Subject: Camera crawler for our survey vans

We fit out vans for drain survey contractors and need a wheeled crawler that drives through a sewer on its tether and carries a colour zoom camera with its own light. We expect to take 100 a year and sell them as part of a premium system. A crawler lost in a pipe costs our customers more than a dear one, so reliability comes before price.

It works in round pipes of 400 to 900 mm bore. From 400 to 600 mm, the lens must come within 25 mm of the pipe's axis. Its height is changed from the van, end to end in 40 s. The camera must look at least 120 degrees away from straight ahead, at any clock position. At times it carries a 0.5 kg laser profiler, centred 50 mm ahead of its window.

On wet concrete we need 120 N of pull on the tether and 0.2 m/s. It must turn on the spot in the manhole. Give us 70 mm of clearance along the middle and 50 mm anywhere else between the wheels.

It is lowered on a rope with a hook of 6 mm rod. Keep it under 30 kg, 1 m long with its plug, 280 mm wide and 300 mm high when lowered. It must be IP68, stand under 2 m of sewage, and warn us of a leak.

Our surface unit supplies 110 V DC, and the crawler should have 200 W available for its drives and lights. The tether is 7 mm thick, with seven cores and an aramid braid; it also carries RS-485, video and earth. Our locators listen at 512 Hz from the street.

We understand that you have CNC machining, sheet metal, welding, moulding and printing in house, and outside suppliers for castings, forgings, gears, plating and electronics.

---

**Getting the lens to the middle of the pipe**

I start with how a wheel sits in a round pipe. I take 200 x 50 pneumatic tyres on a 200 mm track. Their crowns have a radius of about 25 mm, so in a 400 mm pipe the axis lies √(175² − 100²) + 25 = 169 mm above the bottoms of the tyres. In a 600 mm pipe it lies 281 mm above them. A lens that travels from 184 to 310 mm covers both within the 25 mm allowed.

Straight axles would leave 60 mm under the locating sonde, and 70 is asked for. I therefore raise the body on four drop gear cases, whose wheel axles lie 39 mm below the drive axles. The sonde now clears the floor by 99 mm, the tie rods between the cases by 80, and the cases themselves by 64. The cases also stretch the wheelbase from 222 to 290 mm.

For the lift I weigh a plain parallelogram, turned at its lower pivot, against a scissor drawn together by a screw. When the crawler hangs from its hook, about 20 kg hangs on folded arms that reach 233 mm. The parallelogram's pivot drive would have to hold 20 × 9.81 × 0.233 = 46 N m, in a nose only 43 mm wide between the arms. The scissor needs a 22 mm gear motor of 1.8 N m and a Tr10 x 2 screw, which locks itself. I choose the scissor.

Folded is its worst position: 1 mm at the screw lifts the carrier by 10.5 mm. Carrier, fork, camera and profiler weigh about 5.7 kg, so the screw needs 5.7 × 9.81 × 10.5 = 590 N before friction and the arms' own weight. The drive gives 1150 N with a dirty thread. At the top the need falls to about 52 N. The 61 mm of screw travel takes 29 s at 2.1 mm/s.

Hanging is harder on the parts: 20 × 9.81 × 10.5 = 2.1 kN.
- The crosshead presses on the nut's solid flange, so no fastening screw carries this load.
- The double-row thrust bearing has a static rating of 3.25 kN.
- Two 5 mm dowels pass the thrust from keel to housing, at 1050 N / 19.6 mm² = 53 MPa.
- The short arms bend the crossing pins at 9.3 mm from the middle of the long arms: 1050 × 9.3 / 46 mm³ = 212 MPa, where even unhardened 420 yields at 345.
- The load returns through a hardened 420 pin, held in ears close beside the long arms. The tail block butts on the housing.

Each kilogram up there costs 103 N at the screw, so the carrier's housing, keel and tail block are aluminium. The arms are laser-cut stainless and turn on bronze.

Tipping isn't critical. If all 5.7 kg stood at the lens, 264 mm ahead of the front wheels, that would be 1500 kg mm against 19.8 × 145 = 2870 for the chassis, taken as centred between its wheels.

**Pulling a tether on wet concrete**

With friction of 0.6, 120 N of pull needs 20.4 kg on the wheels. Body and lid hold about 0.8 litre of metal. In aluminium they would be 4.6 kg lighter, which brings a 25 kg crawler down to exactly that limit. I mill them from brass, and the estimated 25 kg gives 147 N.

Four motors, each 123 mm long, would take 246 of the body's 282 mm before any bevel gears. I use two, side by side, and link front and rear axles by quarter-inch chain. Each side then has its full torque at whichever wheel grips. Per side, 4.5 N m × 2.5 in the bevels × 56/48 in the drop gears makes 13.1 N m, of which I count on 10.2 after losses. That is 204 N for both sides, so the tyres slip first. Wheel speed is 76 / 2.5 × 48/56 = 26 rpm, or 0.27 m/s.

Turning on the spot drags the wheels sideways while they also slip along their tracks, so the 147 N of grip is shared between both directions. It balances at 121 N along and 83 N across, as 121 × 0.100 m and 83 × 0.145 m both make 12 N m. That is 60 N a side, or 6 N m at the wheels, well under the rated torque.

If one rear wheel takes a whole side's peak, its chain pulls 10.3 N m / 20.3 mm = 507 N, against a breaking load of 3.5 kN. A sprung acetal shoe takes up the slack and follows the wear.

**Looking round without winding up the wires**

The fork rolls endlessly on a hollow spindle with a twelve-way slip ring. The camera pans 135 degrees each way between its cheeks. The profiler's centre lies 88 mm from the pan axis and needs 0.5 × 9.81 × 0.088 = 0.43 N m on either axis. Roll gives 1.3 N m and pan 0.6. Both axes have slip clutches, set at 1.75 and 0.75 N m, so a knock on the camera doesn't strip the small gears.

**Keeping sewage out**

Body and carrier are filled with air to 0.3 bar, which balances 3 m of water, and relieved at 0.5. A pressure sensor in each reports a leak. Wheel, lift screw and roll spindle have seals with two opposed lips. The drop cases are separate rooms filled with fluid grease, so a worn wheel seal doesn't flood the body.

The slip ring and its silicone would close the spindle's bore and leave the camera head without a sensor. A slot in the bore, 2 mm wide and 1 mm deep, leads air past them, and a 2 mm hole joins the fork's upper cheek to the wires' way. The head so shares the carrier's air and its sensor. At 0.5 bar the window is pressed onto its ledge. An 8 mm lamp lens is pushed outward with 0.05 × 50 = 2.5 N, which its glued rim of 113 mm² takes at 0.02 MPa. Each arc lens gets 0.05 × 995 = 50 N, or 0.08 MPa on the elastic sealant round its 644 mm² rim; whether that creeps has to be worked out before release.

Brass would shield the sonde, so it sits outside in a plastic shell. The crawler's half of the tether connector has the pins; the live half has shrouded sockets. The lift cable is tied along one inner link, with a free loop at each end.

A converter makes 24 V. The drive motors are limited to 2 × 2.9 A × 24 V = 139 W and the carrier takes up to 48 W, which fits in 200 W.

**Making and servicing a hundred a year**

At this volume I avoid dies and moulds. Housings are milled, shafts turned, gears hobbed, and arms and plates laser-cut. The chain guide and slip ring holder are printed in PA12. Motors, bevels, chains, bearings, seals, tyres, converter and camera module are bought.

The front axles go in first, then the motors on their dowelled plate, then the chain guide. The chains are closed above the body's rim while the rear sprockets are loose, and the rear axles follow. The lid's leads have spare length coiled in the guide, so they can be plugged in with the lid held 80 mm up. The carrier's housing is fitted out on the bench, then joined to the arms by its tail block and side plates. A wheel comes off with one screw, and a drop case opens without touching the body.

**Check against the brief**

- Lens within 25 mm of the axis, 400 to 600 mm: met; about 16 mm high at 400, centred at 600.
- Use up to 900 mm: it drives there, but the lens stays about 128 mm below the axis.
- Height change in 40 s: met by calculation, 29 s.
- View 120 degrees at any clock position: met, 135, without the profiler, which may touch the fork there; how far it can pan has to be worked out along with its bracket.
- Profiler of 0.5 kg: missed for now; the drives carry its weight by calculation, but the camera has no mount for it. The camera face needs a bracket before release; its shape has to be worked out from the profiler's size and fixing holes, which the buyer must give. The pan drive has 0.17 N m to spare for the bracket's weight.
- Light in the largest pipe: to be tested.
- Pull of 120 N: 147 N by calculation; to be tested on wet concrete.
- Speed of 0.2 m/s: met, 0.27.
- Turning on the spot: within the rated torque by calculation; to be tested. With its plug it sweeps a circle of 0.92 m; question to the buyer: how wide is the narrowest manhole?
- Clearance: met, 80 mm in the middle and 64 at the drop cases.
- Size: met; up to 885 mm long with the camera panned back, 250 wide and 260 high when lowered.
- Mass under 30 kg: estimated at 25; to be weighed.
- Lowering by the hook: missed for now, as only the screw keeps the lift folded; a 6 mm rod passes the 8 mm gap in front of the catch, and a 3 mm lip keeps it in. The still load is covered; a snatch on the rope and the angle at which it hangs are to be tested.
- IP68 and 2 m depth: to be tested.
- Leak warning: met for body, carrier and camera head; the drop cases have no sensor. Question to the buyer: is checking the drop cases' grease for water at each service enough?
- 110 V and tether signals: all seven cores are wired, and the converter is rated at 200 W. That this much arrives isn't shown; the voltage lost along the tether has to be worked out from its length and core size, which the buyer must give, and is to be tested.
- Locating at 512 Hz: the sonde sends it; its reach to the street is to be tested.
- Premium price: not costed.

One weak spot has to go before the first sale: the lift has no latch, so the screw holds the hanging crawler. A latch must hold it even if the screw fails, close as the lift folds and open from the van; its strength in a snatch has to be worked out. The model still lacks this latch and the profiler's bracket.

Some others stay open. The screw runs in the open, with wipers but no bellows; it needs them if a test in grit wears it. There is no brake: gearing and shorted windings slow the crawler on a slope, but may let it creep. The buyer must name the steepest slope; if it creeps there, the motors need brakes. The input diode sheds 1.4 W close to warm motors, and its temperature needs measuring.

design.py (build123d, millimetres) builds the pieces and their assembly, and ends with product, the parts list, where each made piece names the folder of its shop programs. Its other words: bodies: what moves as one, the first standing still; joins: how the copies of a body hold; joints: a tree, each at 0 in the pose drawn; loops: pins that close a linkage; couples: gears, screws, belts and cables; rolls: how it runs on the floor; cables: drawn only; order: each copy with the way it comes from, and how far; show: about six seconds of the product at work; along: threaded on before the wire is fixed; yearly: how many are made in a year; spec: the ratings, loads, sizes and flows of such a product; drives: what moves each axis; tools: tool points with their payload. Part 1 of 5:

FILE: design.py
import math
from functools import cache

from build123d import *


# ---------------------------------------------------------------- standards
RIGHT, LEFT, REAR, FRONT, UP, DOWN = (1, 0, 0), (-1, 0, 0), (0, 1, 0), (0, -1, 0), (0, 0, 1), (0, 0, -1)
SIDES = (1, -1)
PITCH = {2: 0.4, 2.5: 0.45, 3: 0.5, 4: 0.7, 5: 0.8, 6: 1.0, 8: 1.0, 12: 1.0, 20: 1.5, 33: 1.5}  # fine threads from M8 on
CLEARANCE = {2: 2.4, 2.5: 2.9, 3: 3.4, 4: 4.5, 5: 5.5, 6: 6.6}
CAP_HEAD = {2: 3.8, 2.5: 4.5, 3: 5.5, 4: 7, 5: 8.5, 6: 10}  # ISO 4762
HEX_KEY = {2: 1.5, 2.5: 2, 3: 2.5, 4: 3, 5: 4, 6: 5}
SMALL_KEY = {2: 1.3, 2.5: 1.5, 3: 2, 4: 2.5, 5: 3, 6: 4}
SUNK_HEAD = 2.24  # ISO 10642 head over thread diameter
KEY_DEPTHS = {2: (1.2, 1), 4: (2.5, 1.8)}  # DIN 6885: in the shaft, in the hub
CORD, GROOVE_W, GROOVE_DEEP = 1.5, 2.1, 1.15  # O-rings, squeezed by 23 %
PLAY, WIDE_PLAY = 0.04, 0.14  # between a shaft or spigot and the bore that it slides into; the second from 100 across
HEX_PLAY = 0.1  # across the flats, between a milled hexagon and its broached hub
SLIDING_FIT = 0.02  # of a bearing's ring that goes together out of a press's reach
PRESS = 0.01  # taken off every seat that a bearing is pressed into: a light fit, with a shoulder to take the thrust
DOWEL_PRESS = 0.03  # taken off every hole that a dowel is pressed into
END_FLOAT = 0.15  # of the axles and the spindle, between their two bearings
# Screws and nuts go in with removable thread locker, the earth screw with a toothed washer; valves and glands come with their sealing rings.
LEAD_IN = 0.4
SHEET_THIN, SHEET, SHEET_MID, SHEET_THICK = 1.52, 3.04, 3.42, 4.76
ROD_D = 7.94  # drawn bar
BOARD_T = 1.6
B6800, B6801, B6805, B6902 = (10, 19, 5), (12, 21, 5), (25, 37, 7), (15, 28, 7)
B3000 = (10, 26, 12)  # two rows in angular contact
SEAT_6800, SEAT_6801, SEAT_6902, SEAT_3000 = (size[1] - PRESS for size in (B6800, B6801, B6902, B3000))
SEAT_6805 = B6805[1] + SLIDING_FIT  # the roll bearings are pressed onto the spindle first, and their outer rings slide into their seats
HK1522, NEEDLE_PRESS = (15, 21, 22), 0.03  # drawn cup with two rows of needles, in a light-alloy bore
LOCATOR, LOCATOR_DEEP = (3, 8), 5  # the dowels between nose, body, lid and deck, and how far they are pressed in
LOCATOR_SLOT = 4  # the length of the slot for the second dowel in lid and nose
GLUE_GAP = 0.1  # added to every hole that a magnet is glued into

# ---------------------------------------------------------------- wheels and drop gear cases
TYRE_R, TYRE_W, TREAD_DEEP, TREAD_PITCHES = 100, 50, 3, 36
BEAD_R, FLANGE_R, FLANGE_T, RIM_W = 48, 55, 4, 36  # rim for a 200 x 50 tyre
RIM_BORE_R, RIM_SCREW_R, RIM_SCREWS = 38, 43, 6
BEAD_Z = 1  # the hub's origin is the axle's shoulder
HUB_L, VALVE_R, VALVE_Z, VALVE_SLOT = 14, 30, 13, 8.5
WHEELBASE = 290
CHAIN_PITCH, CHAIN_RUN, SPROCKET_TEETH = 6.35, 35, 20  # 04C chain of 90 links
CHAIN_SLACK = 0.5  # of a new chain; a sprung shoe takes it up
AXLE_Y = (CHAIN_PITCH * CHAIN_RUN - CHAIN_SLACK / 2) / 2
CHAIN_R, CHAIN_H, ROLLER_D = CHAIN_PITCH / 2 / math.sin(math.pi / SPROCKET_TEETH), 6, 3.3
DROP_MODULE, PINION_TEETH, GEAR_TEETH = 1, 48, 56
DROP = DROP_MODULE * (PINION_TEETH + GEAR_TEETH) / 2
DROP_Y = WHEELBASE / 2 - AXLE_Y
DROP_Z = math.sqrt(DROP**2 - DROP_Y**2)
AXLE_Z = TYRE_R + DROP_Z
CASE_TOP_R, CASE_LOW_R, CASE_WALL, CASE_T, CASE_FLOOR = 32, 36, 6.4, 16, 6.5
CASE_LUG = [(-38, -14), (-38, -55)]  # the foot toward the middle of the crawler
COVER_T, COVER_THIN, COVER_BOSS_D, COVER_BOSS_T, SEAL_SEAT = 9.5, 5.5, 36, 16, 8.5
DRAIN_SPOT, DRAIN_L, LABYRINTH = (DROP + 24, 0), 6, 0.5  # the hub shields the wheel seal across this gap
PINION_HEX, GEAR_HEX, WHEEL_HEX = 9, 16, 12  # across flats
CASE_SCREW_R, TIE_SPOT = 20.5, (5, -16)
GEAR_Z, GEAR_W, SHOULDER_Z = 7.5, 7.5, 33  # along the wheel axle, from the case's back
PINION_L, PINION_ROOM_D = 12, 20  # with its hub, which reaches into the cover
COVER_SPOTS = [(x + (r - 3.4) * math.cos(math.radians(a)), (r - 3.4) * math.sin(math.radians(a)))
               for x, r, angles in ((0, CASE_TOP_R, (180, 90, -90)), (DROP, CASE_LOW_R, (0, 90, -90))) for a in angles]
COVER_DOWELS, COVER_DOWEL_DEEP = [(24, 26), (24, -26)], 7

# ---------------------------------------------------------------- body; z from the line of its axles
BODY_L, BODY_W, BODY_LOW, BODY_TOP, BODY_CORNER = 304, 90, -29, 30, 10
ROOM_L, ROOM_W, ROOM_LOW, ROOM_CORNER = 282, 71, -25.5, 10
PEDESTAL_W, PEDESTAL_TOP, PEDESTAL_NOSE = 11, 13.5, 24
CARRIER_D, CARRIER_FLANGE_D = 28, 32
CASE_X = BODY_W / 2 + SHEET
LID_TOP, LID_RECESS, LID_ROUND, LID_SEAT, LID_SEAT_D = 42, 39, 4, 39.5, 8.5
LID_SPOTS = [(s * 41.5, (k - 2.5) * 53) for s in SIDES for k in range(6)]
PLATE_SPOTS = {-1: [(-140, 22), (-62, 8)], 1: [(140, 22), (8, 11), (66, 8)]}  # (y, z) for the front and the rear side plate
MOTOR_X, MOTOR_D, MOTOR_L, MOTOR_PCD, MOTOR_PLATE_T, MOTOR_PLATE_EDGE = 18, 32, 123, 26, 26, 14
MOTOR_Y = -AXLE_Y + PEDESTAL_NOSE + MOTOR_PLATE_T
MOTOR_END = MOTOR_Y + MOTOR_L
TONGUE_SPOTS, TONGUE_T, TONGUE_ROOT = [(0, -AXLE_Y - 15), (0, -AXLE_Y + 18)], 10, 8.5
TONGUE_DOWELS, TONGUE_DOWEL_DEEP = [(0, -AXLE_Y - 9.5), (0, -AXLE_Y + 11)], 4  # they fix the depth of the bevels' mesh
THRUST_WASHER, THRUST_WASHER_Z, DRIVE_PILOT = (10, 20, 1.5), 1.5, 16  # behind each bevel pinion's hub, so far from the motor's face
PINION_BEARING_Z = THRUST_WASHER_Z + THRUST_WASHER[2]
BEVEL_MODULE, BEVEL_TEETH, BEVEL_PINION_TEETH, BEVEL_FACE, BEVEL_PRESSURE = 1.5, 30, 12, 8, 25
SPROCKET_X, CHAIN_X, COLLAR_X, OUTER_BEARING_X, PINION_X = 19, 30.3, 31.7, 36, 55.5  # along the drive axle
STEP_W, STEP_FRONT, STEP_TOP, WEAR_STRIP = 38, 72.5, -12.5, (9, 170, 1.5)
GUIDE_X, GUIDE_BACK, GUIDE_LOW, GUIDE_TOP, GUIDE_RIM, GUIDE_WALL = 23.5, 97, -14.5, 22, 10, 2  # the well for the leads, with a pocket for a shoe on each side
GUIDE_SPOTS = [(s * 13, 90.5) for s in SIDES]
SHOE_Y, SHOE_R, SHOE_LIFT, SHOE_TAKE_UP, SLIDE_GAP = 62, 120, 6, 4, 0.1  # the crest lifts a new chain by 6, a worn one by 4 more
SHOE_X, SHOE_NOSE, SHOE_FRONT, SHOE_BACK, SHOE_LOW, SHOE_WING = GUIDE_X + GUIDE_WALL + 0.3, 52, 65, 86, -5, 3
SHOE_SPRING, SPRING_Y, SPRING_SEAT, SPRING_ROOM_D = (5, 6, 27), 73, -13, 6.5
PEG_SPOT, PEG_D, PEG_L, PEG_SLOT = (81, 4), 4, 5, 4.4  # keeps each shoe in its pocket while the chain is off
COIL_Y, COIL_Z, COIL_R = 79, 2, 10  # the spare length of the lid's leads
SONDE, SONDE_Y, SONDE_SPIGOT, SONDE_GROOVE_Z, SONDE_SEAT = (30, 70, 11), 82, (12, 10), 4, 4  # under the body, where the brass doesn't shield it
SONDE_SPOTS = [(s * 11, SONDE_Y) for s in SIDES]
LID_DOWELS, NOSE_DOWELS = [(s * 41.5, s * 106) for s in SIDES], [(0, -5), (0, 20)]
CONVERTER_Y, CONVERTER = -46, (36.8, 57.9, 12.7)  # standard quarter brick, with its holes 26.2 x 47.2 apart
CONVERTER_SPOTS = [(s * 13.1, CONVERTER_Y + t * 23.6) for s in SIDES for t in SIDES]
CONVERTER_TOP, CONVERTER_ROWS, CONVERTER_PINS, CONVERTER_PIN_L = BODY_TOP + 1, 50.8, 7.62, 2.8  # input row in front, output row behind; short pins
POWER_BOARD_W, POWER_FRONT, POWER_BACK, POWER_NOTCH, DRIVER_HOLE = 50, -46, 41.5, (15, -31.5), 6.5  # from the converter's middle
POWER_PADS, POWER_PAD_Y = {"110 V": (-21.5, -16), "24 V": (-7.6, 7.6)}, 35.5  # plus and minus
FUSE_SPOT, FUSE_HOLDER, EARTH_Y = (-16, 121), (10, 25, 11), AXLE_Y + 13
BRAKE_SPOT = (16, 118)  # the braking resistor gives its heat to the lid
DRIVE_BOARD_Y, DRIVE_BOARD, BOARD_GAP = 44, (50, 100), 3
DRIVE_BOARD_HOLES = [(s * 20.5, t * 45.5) for s in SIDES for t in SIDES]
BRIDGE_Y, HEAT_PAD = 14.5, (44, 16)  # the H-bridges give their heat to the lid
DRIVE_PLUGS = {"power": (0, -31), "brake": (-12.8, 50), "tether": (-4, 45), "lift": (9, 50), "left": (-14, 25), "right": (14, 25), "sonde": (0, 38)}  # mouths
BODY_VALVE_Y, BODY_GLAND_Y = -118, 108
BODY_RELIEF = (-8, 91)  # under the rear cover
NOSE_W, NOSE_FRONT, NOSE_BACK, NOSE_LOW, NOSE_TOP, NOSE_CHAMFER = 56, -170, -130.5, -18, 55, 4
NOSE_SPOTS, NOSE_SCALLOP = [(s * 20.5, -8.5) for s in SIDES], 5.5
TAIL_Z, TAIL_DROOP, TAIL_L, TAIL_D, TAIL_FLANGE = 17, 12, 58, 36, 16
TAIL_SPOTS, TAIL_SEAT = [(s * 28, z) for s in SIDES for z in (20, -4)], 6.5
END_TAP, TAIL_HOLE_Z, TAIL_HOLE_D, AXLE_TAP, WHEEL_TAP, ROD_TAP = 7, TAIL_Z + 2, 10.5, 8, 10, 8.5
SOCKET_L, PLUG_L, SLEEVE_L, BOOT_L, TETHER_D = 42, 105, 57, 50, 7

# ---------------------------------------------------------------- lift
PIVOT_Y, PIVOT_Z, SLOT_Z = -163, 49, 55
ARM_RUN, ARM_RISE, SHORT_RUN = 90, 75, 56  # from an arm's end to the crossing, as the lift stands
SHORT_RISE = ARM_RISE - (SLOT_Z - PIVOT_Z)
ARM_HALF, SHORT_HALF = math.hypot(ARM_RUN, ARM_RISE), math.hypot(SHORT_RUN, SHORT_RISE)
ARM_ANGLE, SHORT_ANGLE = math.degrees(math.atan2(ARM_RISE, ARM_RUN)), math.degrees(math.atan2(SHORT_RISE, SHORT_RUN))
RISE_LOW, RISE_HIGH = 13, 76  # the crossing's height at both ends of the 126 mm stroke
LINK_STEP = 75  # the inner links lie so far behind the long arms
LINK_X, ARM_X, SHORT_X = 15, 22, 32  # inner faces
ARM_END_R, ARM_MID_R, SHORT_R, PIN_D, PIN_HEAD_D, PIN_HEAD_T, BUSH_L, SLIDER_BUSH_L = 6.5, 10, 9, 8, 13, 1.5, 9.8, 13
SIDE_GAP, HEAD_GAP = 0.3, 0.3  # beside an arm or link, and under the head of its pivot bush
ARM_TOP_R, JOURNAL_D, CROSS_COLLAR_D, BUSH_FLANGE, BUSH_PRESS = 7.5, 10, 16, 1, 0.04  # the bronze bushes at the long arms' top and at the crossing
EAR_X, EAR_R = ARM_X + SHEET_THICK + BUSH_FLANGE + SIDE_GAP, 9  # the tail block carries the top pin close beside the long arms
BUSH_DEEP = BUSH_L - SHEET_THICK - SIDE_GAP - HEAD_GAP
WEB_FROM, WEB_TO, WEB_T, WEB_SCREWS, WEB_TAP = 11, 48, 6, (19, 40), 6
STRAP_SPOTS, STRAP_W, STRAP_T = (95, 140, 200), 2.3, 0.8  # cable ties along the right inner link
DECK_W, DECK_FRONT, DECK_BACK, RAIL_TOP, NOTCH_LOW, SLOT_W = 62, -130, 136, 66, 53, 8.35  # the long arms fold between the rails with 1.2 a side
DECK_TOP = LID_RECESS + SHEET
CROSS_Y = PIVOT_Y + ARM_RUN
FOOT_SPOTS = [(s * 7, PIVOT_Y + LINK_STEP - 12) for s in SIDES]
DECK_SPOTS = [(s * 12, 20) for s in SIDES]
DECK_DOWELS = [(0, -92), (0, 128)]  # under link foot and rear cover
DECK_DOWEL_HOLE, DECK_SLOT_PLAY = LOCATOR[0] + 0.1, 1  # the rear dowel stands in a slot, and only keeps the deck from turning
HOOD_W, HOOD_FRONT, HOOD_TOP, HOOD_SEAT = 47, 76, 53.5, 48.5
HOOD_SPOTS = [(s * 16, 128) for s in SIDES]
TOP_Z = AXLE_Z + SLOT_Z + 2 * SHORT_RISE  # the upper slots: z = 0 of the carrier
TOP_PIVOT_Y, TOP_PIVOT_Z = PIVOT_Y + 2 * ARM_RUN, SLOT_Z - PIVOT_Z
SLIDER_Y = CROSS_Y - SHORT_RUN


def runs(rise):
    """Level run of half a long arm and half a short arm, with the crossing at that height."""
    return math.sqrt(ARM_HALF**2 - rise**2), math.sqrt(SHORT_HALF**2 - (rise - TOP_PIVOT_Z) ** 2)


def travel(rise):
    """How far the upper slider lies behind its place as drawn."""
    return ARM_RUN + SHORT_RUN - sum(runs(rise))


TRAVEL_LOW, TRAVEL_HIGH = round(travel(RISE_LOW), 1), round(travel(RISE_HIGH), 1)

# ---------------------------------------------------------------- carrier; z from the upper slots
HOUSING_W, HOUSING_FRONT, HOUSING_BACK, HOUSING_LOW, HOUSING_TOP = 70, -220, -6, 11, 31
HOLD_W, HOLD_FRONT, HOLD_BACK, HOLD_LOW, HOLD_CORNER, WIRE_WINDOW = 50, -200, -31, 17.5, 6.5, (20, 14)
BROW_L, BROW_LOW, BROW_TOP, HATCH_T, HATCH_BACK = 8, 8, 35, 2.66, -24
KEEL_W, KEEL_FRONT, KEEL_TOP, KEEL_WALL, CHEST_W, CHEST_LOW, CHIN_LOW = 28, -117, 15, 2.5, 40, -7.5, -15
BULKHEAD_T, WELL_FRONT, WELL_BACK, WELL_CORNER = 3, -93, -10.7, 3.2  # the lift motor lies in the keel's well
KEEL_SPOTS, KEEL_DOWELS, KEEL_DOWEL = [(s * 29.5, y) for s in SIDES for y in (-112, -68, -22)], [(s * 30.5, -101) for s in SIDES], (5, 10)
HATCH_SPOTS = [(s * 30.7, -204 + 58 * k) for s in SIDES for k in range(4)]
CARRIER_BOARD_Y, CARRIER_BOARD, POST_TOP = -110, (46, 124), 22
CARRIER_BOARD_HOLES = [(s * 15, t * 45) for s in SIDES for t in SIDES]
CARRIER_PLUGS = {"lift cable": (-9, 62), "lift": (9, 62), "lamps": (-18.5, -61.5), "index": (-12, -61.5), "camera": (-3, -61.5), "pan": (7, -61.5), "roll": (16.5, -61.5),
                 "home": (0, -49)}  # mouths
CAP_T, CAP_SPIGOT, CAP_SPOTS = 5, 4, [(s * 16, t * 4) for s in SIDES for t in SIDES]
LIFT_MOTOR_D, LIFT_MOTOR_L, LIFT_MOTOR_PCD, LIFT_PILOT, SCREW_LEAD, SCREW_FRONT = 22, 72, 17, 12, 2, -210
CROSSHEAD_FRONT, CROSSHEAD_SEAT, CROSSHEAD_BACK, CROSSHEAD_H, SLIDER_TAP = -21, -2, 7, 21, 6.6  # along y from the sliders
NUT_D, NUT_SEAT, NUT_FLANGE_T, NUT_SPOT, NUT_EAR, WIPER = 15, 15.4, 6, 12, 4, (10, 13, 2.5)  # the nut is set to the screw, then clamped
HOME_MAGNET, HOME_SPOT, HOME_POCKET = (6, 3), (11.5, -6.5), (6.5, 1.5)  # tells when the lift is down
CARRIER_RELIEF, VENT_X = (26, -14), 23
LIFT_SOCKET_X, LIFT_SOCKET_Z = 4, -4.5  # away from the link that carries the lift cable, so that its loop is wide
LIFT_SOCKET_THREAD = 12  # its core passes the plug on the socket's lead
CHEEK_X = HOUSING_W / 2 + SHEET_THIN  # inner face of the side plates
TAIL_END_Y, SIDE_LOW, SLAB_LOW, BLOCK_STEP_Y = TOP_PIVOT_Y + LINK_STEP, -8, 14, 30
LOOP_ROOM_W, LOOP_ROOM_END = 46, 82  # for the lift cable and its last tie
TAIL_END_R = (HOUSING_TOP - SIDE_LOW) / 2
SIDE_M3 = [(-170, 23), (-120, 23), (-120, 15), (-57, 23), (-43, 23)]
SIDE_M4 = [(-190, 17)]
BLOCK_M3, BLOCK_M4 = [(102.5, 2)], [(44, 20), (44, -1)]
SIDE_TAPS, CAP_TAP, CATCH_TAP = {3: 6.3, 4: 6.6}, 7, 8.5
TOP_PINS = [(TOP_PIVOT_Y, TOP_PIVOT_Z), (TAIL_END_Y, TOP_PIVOT_Z)]
ROOF_TOP, ROOF_FLAT, ROOF_SLOPE, ROOF_LOW = 44.5, 16, 22, 12
ROOF_FRONT, SKIRT_FRONT, ROOF_BACK, VISOR_SLOPE_L, VISOR_CORNER = -244, -201, -30, 16, 5
CATCH_W, CATCH_SPOTS, CATCH_SEAT = 60, [(s * 12, 6) for s in SIDES], 18.5
THROAT_BACK, THROAT_W, CATCH_LIP = -5, 10.5, 3  # the lip keeps the lowering hook in

# ---------------------------------------------------------------- light ring and roll axis; z forward from the housing's face
ROLL_DROP, COLLAR_R, COLLAR_SEAM, COLLAR_FACE = 24, 63, 6, 33
SPIGOT_R, SPIGOT_END, WIRE_GAP_END, GEAR_ROOM_R, GEAR_ROOM_END = 56, 14.5, 17, 41, 22.5
RING_R, RING_SEAT, RING_HUB_R, RING_SCREW_R, RING_NOSE = 45, 29, 28, 40, 42
WEB_ANGLES = (90, 210, 330)
LAMP_R, LAMP_W, LAMP_ARC, LAMP_FLOOR, LENS_LEDGE, LENS_T = 51.5, 8, 102, 26, 1.5, 3
LENS_BED = 0.5  # of elastic sealant, under and round each arc lens
CARRIER_VALVE = (48, 170)  # radius and angle on the back plate, where a pump's chuck has room
BACK_SCREW_R, BACK_ANGLES = 59.2, (40, 140, 185, 230, 310, 355)  # outside the O-ring
NOSE_ROOM, CHANNEL_FLOOR = 3.5, 5  # the back plate clears the nose when the lift is down
NECK_SPOTS, NECK_SEAT, NECK_SEAL = [(s * 23, 44) for s in SIDES], 7, (62, 20)  # one O-ring goes round motor, wires and screws
ROLL_MODULE, ROLL_TEETH, ROLL_PINION_TEETH, ROLL_GEAR_Z, ROLL_GEAR_W = 0.8, 93, 19, 15.5, 5.5
ROLL_SEAT_D, ROLL_FLANGE_R, ROLL_WEB, WAVE_SPRING, ROLL_SHIM = 28, 20, 2, (28.5, 37, 1.8), (28, 40, 0.5)  # the roll clutch slips at 1.75 N m
CLIP_T, CLIP_GROOVE_D, CLIP_GROOVE_W, CLIP_B, CLIP_LUG, CLIP_LUG_W, CLIP_GAP, CLIP_HOLE = 1.5, 26.6, 1.6, 3.2, 4.7, 4, 4.2, 2  # DIN 471, 28 x 1.5
ROLL_MOTOR_R = ROLL_MODULE * (ROLL_TEETH + ROLL_PINION_TEETH) / 2
ROLL_MOTOR_FACE, WIRE_HOLE, WIRE_HOLE_D = 11.5, (-13.8, ROLL_MOTOR_R), 9
REAR_BEARING_Z, FRONT_BEARING_Z, BEARING_BOSS_R, HOLDER_ROOM_R = 10, 27, 21, 16
HOLDER_D, HOLDER_FLAT, HOLDER_SEAT_TOP, PLUG_WAY = 24, 8, 8.5, (9.5, 30)  # the slip ring's plugs pass under the rear bearing's seat
SLIP_RING_Z, SLIP_RING_D, SLIP_RING_L, ROTOR_D, ROTOR_END = 19, 12.4, 20, 5, 15
INDEX_MAGNET, INDEX_SPOT, HALL_SWITCH = (3, 2), (-6.6, 6.6), (3, 4, 1.5)  # tell when the camera is upright; from the wires' channel
HEAD_MOTOR_D, HEAD_MOTOR_L, HEAD_MOTOR_PCD, HEAD_SHAFT_L = 16, 48, 12, 9.5

# ---------------------------------------------------------------- fork and camera; from where the pan axis crosses the roll axis
PAN_Y, FORK_BACK, FORK_THROAT, FORK_W, FORK_CHAMFER = -369, 102, 62, 66, 3.5
FORK_Z = HOUSING_FRONT - PAN_Y - FORK_BACK  # the fork's back face along the spindle
CHEEK_W, CHEEK_IN, CHEEK_OUT, ISLAND_TOP, ISLAND_W, CROWN_R, SCALLOP_R = 59, 25.5, 30, 33, 24, 43, 29.5
PAN_RANGE = 135
STOP_R, STOP_PIN, STOP_Z, STOP_GROOVE = 21.5, (3, 6), -29, (3.4, 2.5)  # the pan stop lies just past the range, and the encoder counts from it
CHEEK_SPOTS = [(s * x, y) for s in SIDES for x, y in ((19, -14.5), (24.5, 21.5), (24.5, 61), (21.5, 93))]
CHEEK_SEAT, CHEEK_ROOM_W, CHEEK_ROOM_END, CHEEK_ROOM_H = 1.8, 30, 81.5, 8.7
PAN_MODULE, PAN_TEETH, PAN_PINION_TEETH, PAN_GEAR_Z, PAN_GEAR_W = 0.6, 45, 18, 33.5, 4.5
PAN_SEAT_D, PAN_FLANGE_R, PAN_WEB, CLUTCH_ROOM = 8, 11, (34.3, 36), (10, 1.6)  # the pan clutch slips at 0.75 N m
DISC_SPRING, DISC_SPRING_H = (8.2, 16, 0.6, 1.05), 0.7  # DIN 2093 B 16 with its free height, and as the washer presses it down
IDLER_YS = [PAN_MODULE * PAN_TEETH * k for k in (1, 2)]
PAN_MOTOR_Y, PAN_MOTOR_FACE = IDLER_YS[-1] + PAN_MODULE * (PAN_TEETH + PAN_PINION_TEETH) / 2, 28.5
STUB_D, STUB_L, STUB_FLAT, STUB_SCREW = 20, 14, 9, 8
CAMERA_R, CAMERA_FLAT, BARREL_FRONT, BARREL_BACK, BACK_T, FACE_SPHERE = 38, 25, -29, 37, 7, 50
CAMERA_ROOM, CAMERA_SEAL_R, LAMP_BOARD_R, STADIUM = 15.5, 22.2, 19.7, 21  # radii about two centres STADIUM apart
CAMERA_SPOTS, FACE_SEAT, BACK_SEAT = [(s * 28.5, t * 20) for s in SIDES for t in SIDES], 3.5, 3
LED_SPOTS, LED_LENS_D = [(s * x, z) for s in SIDES for x, z in ((19, 14.5), (26, 0), (19, -14.5))], 8
EYE_R, EYE_MOUTH_R, WINDOW_D, WINDOW_Z, WINDOW_T, LED_ROOM = 11, 19, 26, 6, 3, 4
TRUNNION_GROOVE_Z, TRUNNION_SCREW_Z, TRUNNION_FLAT, TRUNNION_SEAT, TRUNNION_BORE = 16.7, 21.5, 4.2, 10.03, 6  # an O-ring lies between set screw and camera
SET_SCREW_L, KEY_WAY_D, SPOT_FACE_D, SPOT_FACE_X = 10, 4.5, 6.35, 29  # the trunnions' set screws lie on the far side, where the key's way starts on a flat
SEAL_SEAT_D, SEAL_MOUTH, SEAL_FLOOR = B6800[0] + 2 * GROOVE_DEEP, B6800[2] + 0.3, B6800[2] + 2  # the O-ring's seat under each pan bearing, from the island down
SEAL_LEAD_IN, SEAL_LEAD_ANGLE = 0.6, 20  # ISO 3601-2
MODULE_SPOTS = [(s * 21, 0) for s in SIDES]


# ---------------------------------------------------------------- features
def seat(point, out):
    """A place on a face, with z pointing out of the face."""
    return Location(Plane(origin=point, z_dir=out))


def across(x):
    """A sketch plane in (y, z)."""
    return Plane.YZ.offset(x)


def facing(y):
    """A sketch plane in (x, z), which extrudes toward the front."""
    return Plane.XZ.offset(-y)


def ring_of(radius, count, start=0):
    return [polar(radius, start + 360 * k / count) for k in range(count)]


def polar(radius, angle):
    return radius * math.cos(math.radians(angle)), radius * math.sin(math.radians(angle))


def turn(spot, angle):
    c, s = polar(1, angle)
    return spot[0] * c - spot[1] * s, spot[0] * s + spot[1] * c


def at_z(spots, z):
    return [(x, y, z) for x, y in spots]


def at_y(spots, y):
    return [(x, y, z) for x, z in spots]


def at_x(spots, x):
    return [(x, y, z) for y, z in spots]


def contour(profile):
    """Points (r, z) of a turned profile. A third number chamfers that corner; a fourth is the radius of an arc that ends there."""
    points = []
    for k, p in enumerate(profile):
        if len(p) == 3:
            for other in (profile[k - 1], profile[(k + 1) % len(profile)]):
                f = p[2] / math.dist(p[:2], other[:2])
                points.append((p[0] + (other[0] - p[0]) * f, p[1] + (other[1] - p[1]) * f, 0))
        else:
            points.append((p[0], p[1], p[3] if len(p) == 4 else 0))
    return points


def turned(profile, mode=Mode.ADD):
    """Revolves a profile about z."""
    points = contour(profile)
    with BuildSketch(Plane.XZ) as section:
        with BuildLine():
            for a, b in zip(points, points[1:] + points[:1]):
                RadiusArc(a[:2], b[:2], b[2]) if b[2] else Line(a[:2], b[:2])
        make_face()
    revolve(section.sketch, Axis.Z, mode=mode)


@cache
def tool(*steps):
    """The room that a stepped hole takes: (diameter, depth) from the face down."""
    with BuildPart() as room:
        turned([(0, -steps[0][1]), *[(d / 2, -depth) for d, depth in steps], (0, -steps[-1][1])])
    return room.part


def hole(points, out, *steps):
    room = tool(*steps)
    with Locations(*[seat(p, out) for p in points]):
        add(room, mode=Mode.SUBTRACT)


def drill(points, out, d, depth):
    hole(points, out, (d, 0), (d, depth))


def bore(points, out, d, depth):
    """A seat with a lead-in."""
    hole(points, out, (d + 2 * LEAD_IN, 0), (d, LEAD_IN), (d, depth))


def tap(points, out, d, depth):
    """A blind thread, with its core hole two pitches deeper."""
    hole(points, out, (d, 0), (d, depth), (d - PITCH[d], depth), (d - PITCH[d], depth + 2 * PITCH[d]))


def sink(points, out, d, depth):
    """A countersunk hole for a screw of size d."""
    hole(points, out, (SUNK_HEAD * d, 0), (CLEARANCE[d], (SUNK_HEAD * d - CLEARANCE[d]) / 2), (CLEARANCE[d], depth))


def counterbore(points, out, d, depth, head_d, head_room):
    """A hole for a screw of size d, whose head seats at the points."""
    hole(points, out, (head_d, -head_room), (head_d, 0), (CLEARANCE[d], 0), (CLEARANCE[d], depth))


def block(x, y, z, mode=Mode.ADD):
    """A box between the given limits; a single number is a width about the middle."""
    spans = [(-v / 2, v / 2) if not isinstance(v, tuple) else tuple(sorted(v)) for v in (x, y, z)]
    with Locations(tuple((a + b) / 2 for a, b in spans)):
        Box(*[b - a for a, b in spans], mode=mode)


def rounded(width, y0, y1, radius):
    """A rectangle about x = 0 from y0 to y1; the radius may be half its width or length."""
    with BuildSketch() as sketch:
        with Locations((0, (y0 + y1) / 2)):
            if radius * 2 >= min(width, y1 - y0):
                SlotOverall(max(width, y1 - y0), 2 * radius, rotation=90 if y1 - y0 > width else 0)
            else:
                RectangleRounded(width, y1 - y0, radius)
    return sketch.sketch


def both_sides(half):
    """Corners on the +x side, with their mirror images."""
    return half + [(-x, *rest) for x, *rest in half[::-1]]


def outline(points):
    """A polygon; a third number rounds that corner."""
    with BuildSketch() as sketch:
        with BuildLine():
            Polyline(*[p[:2] for p in points], close=True)
        make_face()
        for p in points:
            if len(p) == 3:
                fillet(sketch.vertices().sort_by_distance((p[0], p[1], 0))[0], p[2])
    face = sketch.sketch.face()
    return face if face.normal_at().Z > 0 else -face


def belt(circles):
    """The outline of a belt round circles (x, y, r), given anticlockwise; one with a negative radius presses on it from outside."""
    ways = [math.degrees(math.atan2(b[1] - a[1], b[0] - a[0]) - math.acos((a[2] - b[2]) / math.dist(a[:2], b[:2])))
            for a, b in zip(circles, circles[1:] + circles[:1])]
    on = lambda c, angle: Vector(c[:2]) + Vector(polar(c[2], angle))
    with BuildSketch() as sketch:
        with BuildLine():
            for k, c in enumerate(circles):
                sweep_angle = (ways[k] - ways[k - 1]) % math.copysign(360, c[2])
                ThreePointArc(on(c, ways[k - 1]), on(c, ways[k - 1] + sweep_angle / 2), on(c, ways[k]))
                Line(on(c, ways[k]), on(circles[(k + 1) % len(circles)], ways[k]))
        make_face()
    return sketch.sketch


def prism(sketch, plane, amount, mode=Mode.ADD):
    extrude(plane * sketch, amount=amount, dir=plane.z_dir, mode=mode)


def groove(path, plane):
    """An O-ring's groove along the rim of a sketch, in the face that lies on the plane."""
    rim = path.face().outer_wire()
    prism(Face(rim.offset_2d(GROOVE_W / 2), [rim.offset_2d(-GROOVE_W / 2)]), plane, -GROOVE_DEEP, Mode.SUBTRACT)


def disc(d):
    return Face(Wire.make_circle(d / 2))


def seal_groove(r, z, play=PLAY):
    """Profile points of an O-ring's groove from z upward, on a spigot for a bore of radius r."""
    return [(r - play / 2, z), (r - GROOVE_DEEP, z), (r - GROOVE_DEEP, z + GROOVE_W), (r - play / 2, z + GROOVE_W)]


def shaft_keyway(d, width, length, z):
    prism(rounded(width, z - length / 2, z + length / 2, width / 2), across(d / 2 - KEY_DEPTHS[width][0]), d, Mode.SUBTRACT)


def hub_keyway(d, width):
    block((0, d / 2 + KEY_DEPTHS[width][1]), width, 200, Mode.SUBTRACT)


def corner_r(flats):
    """The round that a hexagon is milled from; it leaves the corners blunt."""
    return round(0.57 * flats, 1)


def hexagon(size, z0, z1, mode=Mode.ADD):
    with BuildSketch(Plane.XY.offset(z0)) as flats:
        RegularPolygon(size / 2, 6, major_radius=False)
    extrude(flats.sketch, amount=z1 - z0, mode=mode)


def cut_hexagon(size, z0, z1):
    """Six flats on a shaft, for a hub that is broached to that size."""
    with BuildSketch(Plane.XY.offset(z0)) as chips:
        Circle(size)
        RegularPolygon((size - HEX_PLAY) / 2, 6, major_radius=False, mode=Mode.SUBTRACT)
    extrude(chips.sketch, amount=z1 - z0, mode=Mode.SUBTRACT)


def flank(module, teeth, radius, backlash, pressure_angle=20):
    """Half the angle that an involute tooth takes at that radius."""
    pressure, pitch_r = math.radians(pressure_angle), module * teeth / 2
    here = math.acos(min(1, pitch_r * math.cos(pressure) / radius))
    return math.degrees((math.pi * module / 2 - backlash) / 2 / pitch_r + math.tan(pressure) - pressure - math.tan(here) + here)


BACKLASH = 0.08  # of each gear, in modules


def cut_teeth(module, teeth, z0, z1):
    """Cuts spur teeth into a blank; one tooth points along +x."""
    pitch_r = module * teeth / 2
    root, tip, middle = pitch_r - 1.25 * module, pitch_r + 1.05 * module, pitch_r + 0.1 * module
    base = max(root, pitch_r * math.cos(math.radians(20)))
    edges = []
    for k in range(teeth):
        on = lambda r, side, step=0: polar(r, (k + step) * 360 / teeth + side * flank(module, teeth, r, BACKLASH * module))
        edges += [Edge.make_three_point_arc(on(base, s), on(middle, s), on(tip, s)) for s in SIDES]
        edges += [Edge.make_line(on(root, s), on(base, s)) for s in SIDES if base > root]
        edges += [Edge.make_line(on(tip, -1), on(tip, 1)), Edge.make_line(on(root, 1), on(root, -1, 1))]
    prism(Face(Wire.make_circle(tip + module), [Wire(edges)]), Plane.XY.offset(z0), z1 - z0, Mode.SUBTRACT)


def tip_r(module, teeth):
    return module * (teeth + 2) / 2


def meshing(angle, teeth, toward, other_teeth, near=0):
    """The angle of a gear that lies in the direction 'toward' from one at 'angle', as near as its teeth allow to 'near'."""
    phase, step = toward + 180 + 180 / other_teeth - (angle - toward) * teeth / other_teeth, 360 / other_teeth
    return phase + round((near - phase) / step) * step


# ---------------------------------------------------------------- body
def body_seal_path():
    return rounded(ROOM_W + 4, -ROOM_L / 2 - 2, ROOM_L / 2 + 2, ROOM_CORNER + 2)


TAIL_RING_D, SOCKET_RING_D = 18, 24.5  # middles of the O-rings at both ends of the tail piece


def make_body():
    with BuildPart() as body:
        prism(rounded(BODY_W, -BODY_L / 2, BODY_L / 2, BODY_CORNER), Plane.XY.offset(BODY_LOW), BODY_TOP - BODY_LOW)
        prism(rounded(ROOM_W, -ROOM_L / 2, ROOM_L / 2, ROOM_CORNER), Plane.XY.offset(PEDESTAL_TOP), BODY_TOP, Mode.SUBTRACT)
        # the well leaves a pedestal at each end for the axles' inner bearings; the front one ends clear of the motor plate
        half = [(PEDESTAL_W / 2, -AXLE_Y + PEDESTAL_NOSE - SIDE_GAP), (PEDESTAL_W / 2, -ROOM_L / 2, ROOM_CORNER), (ROOM_W / 2, -ROOM_L / 2, ROOM_CORNER),
                (ROOM_W / 2, ROOM_L / 2, ROOM_CORNER), (PEDESTAL_W / 2, ROOM_L / 2, ROOM_CORNER), (PEDESTAL_W / 2, AXLE_Y - PEDESTAL_TOP)]
        prism(outline(both_sides(half)), Plane.XY.offset(ROOM_LOW), PEDESTAL_TOP - ROOM_LOW, Mode.SUBTRACT)
        step_back = AXLE_Y - PEDESTAL_TOP  # the step takes the chain guide above and the sonde below
        step = [(STEP_W / 2, STEP_FRONT, 3), (STEP_W / 2, step_back, 3), (PEDESTAL_W / 2, step_back, ROOM_CORNER), (PEDESTAL_W / 2, AXLE_Y)]
        prism(outline(both_sides(step)), Plane.XY.offset(ROOM_LOW), STEP_TOP - ROOM_LOW)
        tap(at_z(GUIDE_SPOTS, STEP_TOP), UP, 4, 7)
        bore([(0, SONDE_Y, BODY_LOW)], DOWN, SONDE_SPIGOT[0], STEP_TOP - BODY_LOW)
        tap(at_z(SONDE_SPOTS, BODY_LOW), DOWN, 3, 7)
        drill(at_z(LID_DOWELS, BODY_TOP), UP, LOCATOR[0] - DOWEL_PRESS, LOCATOR_DEEP)
        drill(at_y(NOSE_DOWELS, -BODY_L / 2), FRONT, LOCATOR[0] - DOWEL_PRESS, LOCATOR_DEEP)
        drill(at_z(TONGUE_DOWELS, PEDESTAL_TOP), UP, 3 - DOWEL_PRESS, TONGUE_DOWEL_DEEP)
        groove(body_seal_path(), Plane.XY.offset(BODY_TOP))
        tap(at_z(LID_SPOTS, BODY_TOP), UP, 4, 7.5)
        tap(at_z(TONGUE_SPOTS + [(0, EARTH_Y)], PEDESTAL_TOP), UP, 4, 8)
        for s in SIDES:
            axles = [(t * AXLE_Y, 0) for t in SIDES]
            bore(at_x(axles, s * BODY_W / 2), (s, 0, 0), CARRIER_D, (BODY_W - ROOM_W) / 2 + 3)
            drill(at_x(axles, s * PEDESTAL_W / 2), (s, 0, 0), SEAT_6801, B6801[2])
            drill(at_x(axles, s * PEDESTAL_W / 2), (s, 0, 0), B6801[1] - 3, PEDESTAL_W)
            case_spots = [(y + u, v) for y, _ in axles for u, v in ring_of(CASE_SCREW_R, 4, 45)]
            tap(at_x(case_spots + PLATE_SPOTS[1] + PLATE_SPOTS[-1], s * BODY_W / 2), (s, 0, 0), 4, 6.1)
        tap(at_y(NOSE_SPOTS, -BODY_L / 2), FRONT, 5, END_TAP)
        tap(at_y(TAIL_SPOTS, BODY_L / 2), REAR, 5, END_TAP)
        drill([(0, BODY_L / 2, TAIL_HOLE_Z)], REAR, TAIL_HOLE_D, (BODY_L - ROOM_L) / 2)
    return body.part


def locator_slot(first, second):
    """For the second dowel of a pair, which only keeps the piece from turning; the slot points at the first."""
    width, angle = LOCATOR[0] + DOWEL_PRESS, math.degrees(math.atan2(first[0] - second[0], second[1] - first[1]))
    return Pos(*second) * Rot(Z=angle) * rounded(width, -LOCATOR_SLOT / 2, LOCATOR_SLOT / 2, width / 2)


def make_lid():
    end = BODY_L / 2 - SIDE_GAP  # clear of nose and tail piece
    with BuildPart() as lid:
        prism(rounded(BODY_W, -end, end, BODY_CORNER), Plane.XY.offset(BODY_TOP), LID_TOP - BODY_TOP)
        fillet(lid.edges().group_by(Axis.Z)[-1], LID_ROUND)
        prism(rounded(DECK_W + 2 * SIDE_GAP, DECK_FRONT - 4, DECK_BACK + 4, 4), Plane.XY.offset(LID_RECESS), LID_TOP, Mode.SUBTRACT)
        counterbore(at_z(LID_SPOTS, LID_SEAT), UP, 4, LID_TOP - BODY_TOP, LID_SEAT_D, 3)
        tap(at_z(FOOT_SPOTS + DECK_SPOTS + HOOD_SPOTS, LID_RECESS), UP, 4, 6.1)
        drill(at_z([(0, BODY_VALVE_Y), BODY_RELIEF], LID_RECESS), UP, 5, LID_TOP - BODY_TOP)
        drill([(0, BODY_GLAND_Y, LID_RECESS)], UP, 8, LID_TOP - BODY_TOP)
        reach = CONVERTER[1] / 2 + 1
        prism(rounded(CONVERTER[0] + 2, CONVERTER_Y - reach, CONVERTER_Y + reach, 3.5), Plane.XY.offset(BODY_TOP), CONVERTER_TOP - BODY_TOP, Mode.SUBTRACT)
        for s in SIDES:  # room for the chains to rise as they wear
            prism(Pos(s * CHAIN_X, 0) * rounded(10, 0, GUIDE_BACK, 5), Plane.XY.offset(BODY_TOP), SHOE_TAKE_UP, Mode.SUBTRACT)
        drill(at_z(LID_DOWELS[:1], BODY_TOP), DOWN, LOCATOR[0] + DOWEL_PRESS, LOCATOR_DEEP - 1)
        prism(locator_slot(*LID_DOWELS), Plane.XY.offset(BODY_TOP), LOCATOR_DEEP - 1, Mode.SUBTRACT)
        drill(at_z(DECK_DOWELS, LID_RECESS), UP, LOCATOR[0] - DOWEL_PRESS, LOCATOR_DEEP)
        tap(at_z(CONVERTER_SPOTS, CONVERTER_TOP), DOWN, 3, 5.4)
        tap(at_z([FUSE_SPOT, BRAKE_SPOT] + [(x, DRIVE_BOARD_Y + y) for x, y in DRIVE_BOARD_HOLES], BODY_TOP), DOWN, 3, 6.5)
    return lid.part


CARRIER_GROOVES, SEALS_X, AXLE_SEAL = (39.5, CASE_X + 2), 42.5, (12, 22, 5)  # one O-ring in the body's wall, one in the drop case
BEARING_CARRIER = [
    (SEAT_6801 / 2, ROOM_W / 2, LEAD_IN), ((CARRIER_D - PLAY) / 2, ROOM_W / 2, LEAD_IN), *seal_groove(CARRIER_D / 2, CARRIER_GROOVES[0]),
    ((CARRIER_D - PLAY) / 2, BODY_W / 2), (CARRIER_FLANGE_D / 2, BODY_W / 2), (CARRIER_FLANGE_D / 2, CASE_X), ((CARRIER_D - PLAY) / 2, CASE_X),
    *seal_groove(CARRIER_D / 2, CARRIER_GROOVES[1]), ((CARRIER_D - PLAY) / 2, CASE_X + 6, LEAD_IN), (AXLE_SEAL[1] / 2, CASE_X + 6, LEAD_IN), (AXLE_SEAL[1] / 2, SEALS_X), (9, SEALS_X),
    (9, OUTER_BEARING_X + B6801[2]), (SEAT_6801 / 2, OUTER_BEARING_X + B6801[2])]


def make_bearing_carrier():
    with BuildPart() as carrier:
        turned(BEARING_CARRIER)
    return carrier.part


AXLE_END = PINION_X + PINION_L - 0.2
AXLE_KEY = (12, 4, 25, SPROCKET_X)  # shaft, width, length, middle
INNER_END_R = (B6801[0] - SLIDING_FIT) / 2
DRIVE_AXLE = [  # its inner end slides by hand through the gears and into the pedestal's bearing
    (0, 0.8), (INNER_END_R, 0.8, LEAD_IN), (INNER_END_R, COLLAR_X), (7.25, COLLAR_X), (7.25, OUTER_BEARING_X - END_FLOAT), (6, OUTER_BEARING_X - END_FLOAT), (6, PINION_X, LEAD_IN),
    (corner_r(PINION_HEX), PINION_X), (corner_r(PINION_HEX), AXLE_END, 0.8), (0, AXLE_END)]


def make_drive_axle():
    with BuildPart() as axle:
        turned(DRIVE_AXLE)
        tap([(0, 0, AXLE_END)], UP, 4, AXLE_TAP)
        shaft_keyway(*AXLE_KEY)
        cut_hexagon(PINION_HEX, PINION_X, AXLE_END)
    return axle.part


AXLE_SPACER = [
    (6.05, PEDESTAL_W / 2, 0.3), (7.25, PEDESTAL_W / 2), (7.25, PEDESTAL_W / 2 + 1), (10, PEDESTAL_W / 2 + 1, LEAD_IN), (10, SPROCKET_X, LEAD_IN), (6.05, SPROCKET_X, 0.3)]


def make_axle_spacer():
    with BuildPart() as spacer:
        turned(AXLE_SPACER)
        hub_keyway(12, 4)
    return spacer.part


MOTOR_SPOTS = [(s * MOTOR_X + u, v) for s in SIDES for u, v in ring_of(MOTOR_PCD / 2, 4, 45)]

def make_motor_plate():
    """It passes between the chains' runs, seats on the pedestal by its tongue alone, and carries each bevel pinion in a needle bearing that is bored in line with its motor's pilot."""
    front, top, side, edge, tongue = MOTOR_Y - MOTOR_PLATE_T, PEDESTAL_TOP + TONGUE_T, ROOM_W / 2 - SIDE_GAP, MOTOR_PLATE_EDGE, PEDESTAL_W / 2 - SIDE_GAP
    with BuildPart() as plate:
        half = [(20, ROOM_LOW + SIDE_GAP), (20, -edge, 6.5), (side, -edge), (side, edge), (tongue, edge, 6.5), (tongue, top)]
        prism(outline(both_sides(half)), facing(MOTOR_Y), MOTOR_PLATE_T)
        block(ROOM_W, (front + TONGUE_ROOT, MOTOR_Y), (edge, top), Mode.SUBTRACT)  # room for the power board
        block(2 * tongue, (TONGUE_SPOTS[0][1] - 5, front), (PEDESTAL_TOP, top))
        bore([(s * MOTOR_X, front, 0) for s in SIDES], FRONT, HK1522[1] - NEEDLE_PRESS, MOTOR_PLATE_T - THRUST_WASHER_Z)
        bore([(s * MOTOR_X, MOTOR_Y, 0) for s in SIDES], REAR, DRIVE_PILOT, THRUST_WASHER_Z)
        sink(at_y(MOTOR_SPOTS, front), FRONT, 3, MOTOR_PLATE_T)
        drill(at_z(TONGUE_SPOTS, top), UP, CLEARANCE[4], TONGUE_T)
        drill(at_z(TONGUE_DOWELS, top), UP, 3 + DOWEL_PRESS, TONGUE_T)
    return plate.part


SHOE_TOP, SHOE_W = CHAIN_R - CHAIN_H / 2 - SLIDE_GAP + SHOE_LIFT, ROOM_W / 2 - SIDE_GAP - SHOE_X
GUIDE_FLOOR, SPRING_X = STEP_TOP + GUIDE_WALL, SHOE_X + SHOE_W / 2


def make_chain_guide():
    """A well that keeps the leads' spare length off the chains. On each side a shoe goes sideways onto a peg and slides in a pocket, which the body's wall closes."""
    wall, side, pocket = GUIDE_X + GUIDE_WALL, ROOM_W / 2 - SIDE_GAP, (SHOE_FRONT - SIDE_GAP, SHOE_BACK + SIDE_GAP)
    front = pocket[0] - GUIDE_WALL
    with BuildPart() as guide:
        block((0, wall), (front, GUIDE_BACK), (STEP_TOP, GUIDE_FLOOR))
        block((0, wall), (GUIDE_BACK - GUIDE_WALL, GUIDE_BACK), (STEP_TOP, GUIDE_RIM))
        block((GUIDE_X, wall), (front, GUIDE_BACK), (GUIDE_LOW, GUIDE_TOP))
        block((wall, side), (front, pocket[1] + GUIDE_WALL), (GUIDE_LOW, GUIDE_RIM))
        block((wall, side), pocket, (SPRING_SEAT + 1, GUIDE_RIM), Mode.SUBTRACT)
        drill([(SPRING_X, SPRING_Y, SPRING_SEAT + 1)], UP, SPRING_ROOM_D, 1)
        block((SPRING_X, side), (SPRING_Y - SPRING_ROOM_D / 2, SPRING_Y + SPRING_ROOM_D / 2), (SPRING_SEAT, SPRING_SEAT + 1), Mode.SUBTRACT)
        prism(Pos(*PEG_SPOT) * disc(PEG_D), across(wall), PEG_L)
        mirror(about=Plane.YZ)
        drill(at_z(GUIDE_SPOTS, GUIDE_FLOOR), UP, CLEARANCE[4], GUIDE_WALL)
        drill([(0, SONDE_Y, GUIDE_FLOOR)], UP, SONDE_SPIGOT[0] + 1, GUIDE_WALL)
    return guide.part


def make_chain_shoe():
    """It bears on three links with its spring's 6 N. A run that pulls presses it down and goes straight, so it never carries the pull."""
    wing = SHOE_TOP - SHOE_WING
    with BuildPart() as shoe:
        with BuildSketch(across(-SHOE_W / 2)) as side:
            add(outline([(SHOE_NOSE, BODY_TOP), (SHOE_NOSE, wing), (SHOE_FRONT, wing, 3.3), (SHOE_FRONT, SHOE_LOW, 1), (SHOE_BACK, SHOE_LOW, 1), (SHOE_BACK, BODY_TOP)]))
            with Locations((SHOE_Y, SHOE_TOP - SHOE_R)):
                Circle(SHOE_R, mode=Mode.INTERSECT)
            fillet(side.vertices().sort_by(Axis.Y)[-1], 2)
            fillet(side.vertices().group_by(Axis.X)[-1].sort_by(Axis.Y)[-1], 4)
            with Locations((PEG_SPOT[0], PEG_SPOT[1] + (SHOE_LIFT - SHOE_TAKE_UP) / 2)):
                SlotCenterToCenter(SHOE_LIFT + SHOE_TAKE_UP, PEG_SLOT, rotation=90, mode=Mode.SUBTRACT)
        extrude(amount=SHOE_W)
        drill([(0, SPRING_Y, SHOE_LOW)], DOWN, SPRING_ROOM_D, SPRING_SEAT + SHOE_SPRING[2] - SHOE_LOW)
    return shoe.part


def side_plate_outline(end):
    """Steel plate between body and drop case, in (y, z); end is -1 at the front and 1 at the rear."""
    y, ear = end * AXLE_Y, PLATE_SPOTS[end][0]
    inner = [(13, 18, 20), (-15, 29, 8), (-32, 29, 5), (-32, BODY_LOW, 5)] if end > 0 else [(-76, 18, 10), (-63, 27, 5), (-52, 27, 5), (-52, 13, 2), (-45, 13, 3), (-45, BODY_LOW, 5)]
    with BuildSketch() as plate:
        add(outline([(y, BODY_LOW), (y, 18), *inner]))
        add(belt([(y, 0, CASE_TOP_R + 1), (*ear, 7)]))
        with Locations((y, 0)):
            Circle(CARRIER_FLANGE_D / 2 + 0.2, mode=Mode.SUBTRACT)
            with PolarLocations(CASE_SCREW_R, 4, 45):
                Circle(CLEARANCE[4] / 2, mode=Mode.SUBTRACT)
        with Locations(*PLATE_SPOTS[end]):
            Circle(CLEARANCE[4] / 2, mode=Mode.SUBTRACT)
        if end > 0:
            with Locations((-20, 10)):
                SlotOverall(24, 7, rotation=90, mode=Mode.SUBTRACT)
    return plate.sketch


def make_front_side_plate():
    with BuildPart() as plate:
        prism(side_plate_outline(-1), Plane.XY, SHEET)
    return plate.part


def make_rear_side_plate():
    with BuildPart() as plate:
        prism(side_plate_outline(1), Plane.XY, SHEET)
    return plate.part


def make_nose():
    ear = ARM_X - SIDE_GAP
    with BuildPart() as nose:
        half = [(7, NOSE_LOW, 3), (11, NOSE_LOW + 4, 4), (NOSE_W / 2, NOSE_LOW + 4, 4), (NOSE_W / 2, LID_TOP), (ear, LID_TOP), (ear, NOSE_TOP)]
        prism(outline(both_sides(half)), facing(-BODY_L / 2), -BODY_L / 2 - NOSE_FRONT)
        block(2 * ear, (-BODY_L / 2, NOSE_BACK), (LID_TOP + SIDE_GAP, NOSE_TOP))  # clear of the lid
        chamfer(nose.edges().filter_by(Axis.X).group_by(Axis.Z)[-1].sort_by(Axis.Y)[0], NOSE_CHAMFER)
        for x, z in NOSE_SPOTS:
            s = math.copysign(1, x)
            prism(outline([(x - s * 10, z - 12), (x - s * 10, z + 8.5, 9.5), (x + s * 12, z + 8.5), (x + s * 12, z - 12)]), facing(NOSE_FRONT), -NOSE_SCALLOP, Mode.SUBTRACT)
            drill([(x, NOSE_FRONT, z)], FRONT, CLEARANCE[5], -BODY_L / 2 - NOSE_FRONT)
        for s in SIDES:
            bore([(s * ear, PIVOT_Y, PIVOT_Z)], (s, 0, 0), PIN_D, BUSH_DEEP)
            tap([(s * (ear - BUSH_DEEP), PIVOT_Y, PIVOT_Z)], (s, 0, 0), 4, 10)
        drill(at_y(NOSE_DOWELS[:1], -BODY_L / 2), REAR, LOCATOR[0] + DOWEL_PRESS, LOCATOR_DEEP - 1)
        prism(locator_slot(*NOSE_DOWELS), facing(-BODY_L / 2), LOCATOR_DEEP - 1, Mode.SUBTRACT)
    return nose.part


TAIL_AXIS, TAIL_INWARD = (0, *polar(1, -TAIL_DROOP)), (0, *polar(-1, -TAIL_DROOP))
TAIL_PLANE = Plane(origin=(0, BODY_L / 2, TAIL_Z), x_dir=RIGHT, z_dir=TAIL_AXIS)
SOCKET_THREAD, PLUG_THREAD, SOCKET_STUB, PLUG_STUB = 20, 33, 13, 11


def make_tail_piece():
    with BuildPart() as tail:
        prism(rounded(70, -13.5, 39, 8), facing(BODY_L / 2), -2 * TAIL_FLANGE)
        split(bisect_by=TAIL_PLANE.offset(TAIL_FLANGE), keep=Keep.BOTTOM)
        prism(disc(TAIL_D), TAIL_PLANE.offset(TAIL_FLANGE), TAIL_L - TAIL_FLANGE)
        mouth = tuple(TAIL_PLANE.offset(TAIL_L).origin)
        tap([mouth], TAIL_AXIS, SOCKET_THREAD, SOCKET_STUB + 1)
        drill([mouth], TAIL_AXIS, 12.5, TAIL_L + 3)
        counterbore(at_y(TAIL_SPOTS, BODY_L / 2 + TAIL_SEAT), REAR, 5, TAIL_SEAT, 10, TAIL_FLANGE + 3)
        groove(disc(TAIL_RING_D), Plane(origin=TAIL_PLANE.origin, z_dir=FRONT))
        groove(disc(SOCKET_RING_D), TAIL_PLANE.offset(TAIL_L))
    return tail.part


# The plug's key pin enters the socket's slot 2.8 before the contacts meet, and takes the twist; a rib clocks each insert in its shell.
INSERT_D, INSERT_Z, INSERT_L, PLUG_INSERT_L, CONTACT_L, SOCKET_BORE, NOSE_D, PLUG_GROOVE_Z = 16, 24, 12, 20, 6, 12, 26, 33.5
KEY_R, KEY_PIN, KEY_DEEP, KEY_SLOT, RIB_R, RIB_D, RIB_L = 11, (3, 14), 6, (3.1, 8.4), 7, 5, 6
COUPLING_Z, COUPLING_CORE, SOCKET_FLANGE_Z, MATING_Z = 18, PLUG_THREAD - 1.08 * PITCH[PLUG_THREAD], 21, INSERT_Z + INSERT_L
SOCKET_NOSE = MATING_Z + PLUG_INSERT_L / 2
PLUG_SHOULDER = SOCKET_NOSE + 0.2 - SOCKET_L
POTTING_FROM, POTTING_STEP, POTTING_TO = MATING_Z + PLUG_INSERT_L - SOCKET_L, 30, PLUG_L - 14
SOCKET = [
    (SOCKET_BORE / 2, -SOCKET_STUB, LEAD_IN), (SOCKET_THREAD / 2, -SOCKET_STUB, 1.2), (SOCKET_THREAD / 2, -3), (8.8, -3), (8.8, 0), (14.5, 0, 0.5), (14.5, SOCKET_FLANGE_Z), (15.5, SOCKET_FLANGE_Z),
    (15.5, SOCKET_L - PLUG_STUB, 0.3), ((NOSE_D - PLAY) / 2, SOCKET_L - PLUG_STUB), *seal_groove(NOSE_D / 2, PLUG_GROOVE_Z), ((NOSE_D - PLAY) / 2, SOCKET_NOSE, LEAD_IN),
    (INSERT_D / 2, SOCKET_NOSE, LEAD_IN), (INSERT_D / 2, INSERT_Z), (SOCKET_BORE / 2, INSERT_Z)]
COUPLING_RING = [
    (14.6, COUPLING_Z, 0.3), (18.5, COUPLING_Z, 2.5), (18.5, SOCKET_L - SIDE_GAP, 1), (PLUG_THREAD / 2, SOCKET_L - SIDE_GAP), (PLUG_THREAD / 2, 29), (16.8, 29), (16.8, 26), (COUPLING_CORE / 2, 26),
    (COUPLING_CORE / 2, SOCKET_FLANGE_Z), (14.6, SOCKET_FLANGE_Z)]
PLUG = [
    (NOSE_D / 2, -PLUG_STUB, 0.8), (PLUG_THREAD / 2, -PLUG_STUB, 1.2), (PLUG_THREAD / 2, -3), (15.3, -3), (15.3, 0), (17.4, 0, 0.5), (17.4, 7, 1), (15.5, 7), (15.5, 38, 2.5),
    (12.5, 38), (12.5, 56), (11.3, 56), (11.3, 59), (12.5, 59), (12.5, 74), (11.3, 74), (11.3, 77), (12.5, 77), (12.5, 90, 1.5), (10.5, 90), (10.5, PLUG_L, 2),
    (6, PLUG_L, LEAD_IN), (6, POTTING_TO), (5, POTTING_TO), (5, POTTING_STEP), (7, POTTING_STEP), (7, POTTING_FROM), (INSERT_D / 2, POTTING_FROM),
    (INSERT_D / 2, PLUG_SHOULDER, LEAD_IN), (NOSE_D / 2, PLUG_SHOULDER)]
PLUG_SLEEVE = [(4, -12, LEAD_IN), (6 - PLAY, -12, LEAD_IN), (6 - PLAY, 0), (7.5, 0), (7.5, SLEEVE_L, 1), (5.5, SLEEVE_L), (5.5, SLEEVE_L + 8, LEAD_IN), (4, SLEEVE_L + 8, LEAD_IN)]


def make_socket():
    with BuildPart() as socket:
        turned(SOCKET)
        block(KEY_SLOT[0], (-NOSE_D, 0), (SOCKET_NOSE - KEY_SLOT[1], SOCKET_NOSE), Mode.SUBTRACT)
        prism(rounded(RIB_D, 0, RIB_R + RIB_D / 2, RIB_D / 2), Plane.XY.offset(MATING_Z - RIB_L), SOCKET_NOSE, Mode.SUBTRACT)
    return socket.part


def make_coupling_ring():
    with BuildPart() as ring:
        turned(COUPLING_RING)
    return ring.part


def make_plug():
    with BuildPart() as plug:
        turned(PLUG)
        drill([(0, -KEY_R, PLUG_SHOULDER)], DOWN, KEY_PIN[0] - DOWEL_PRESS, KEY_DEEP)
        prism(rounded(RIB_D, 0, RIB_R + RIB_D / 2, RIB_D / 2), Plane.XY.offset(PLUG_SHOULDER), RIB_L, Mode.SUBTRACT)
    return plug.part


def make_plug_sleeve():
    with BuildPart() as sleeve:
        turned(PLUG_SLEEVE)
    return sleeve.part
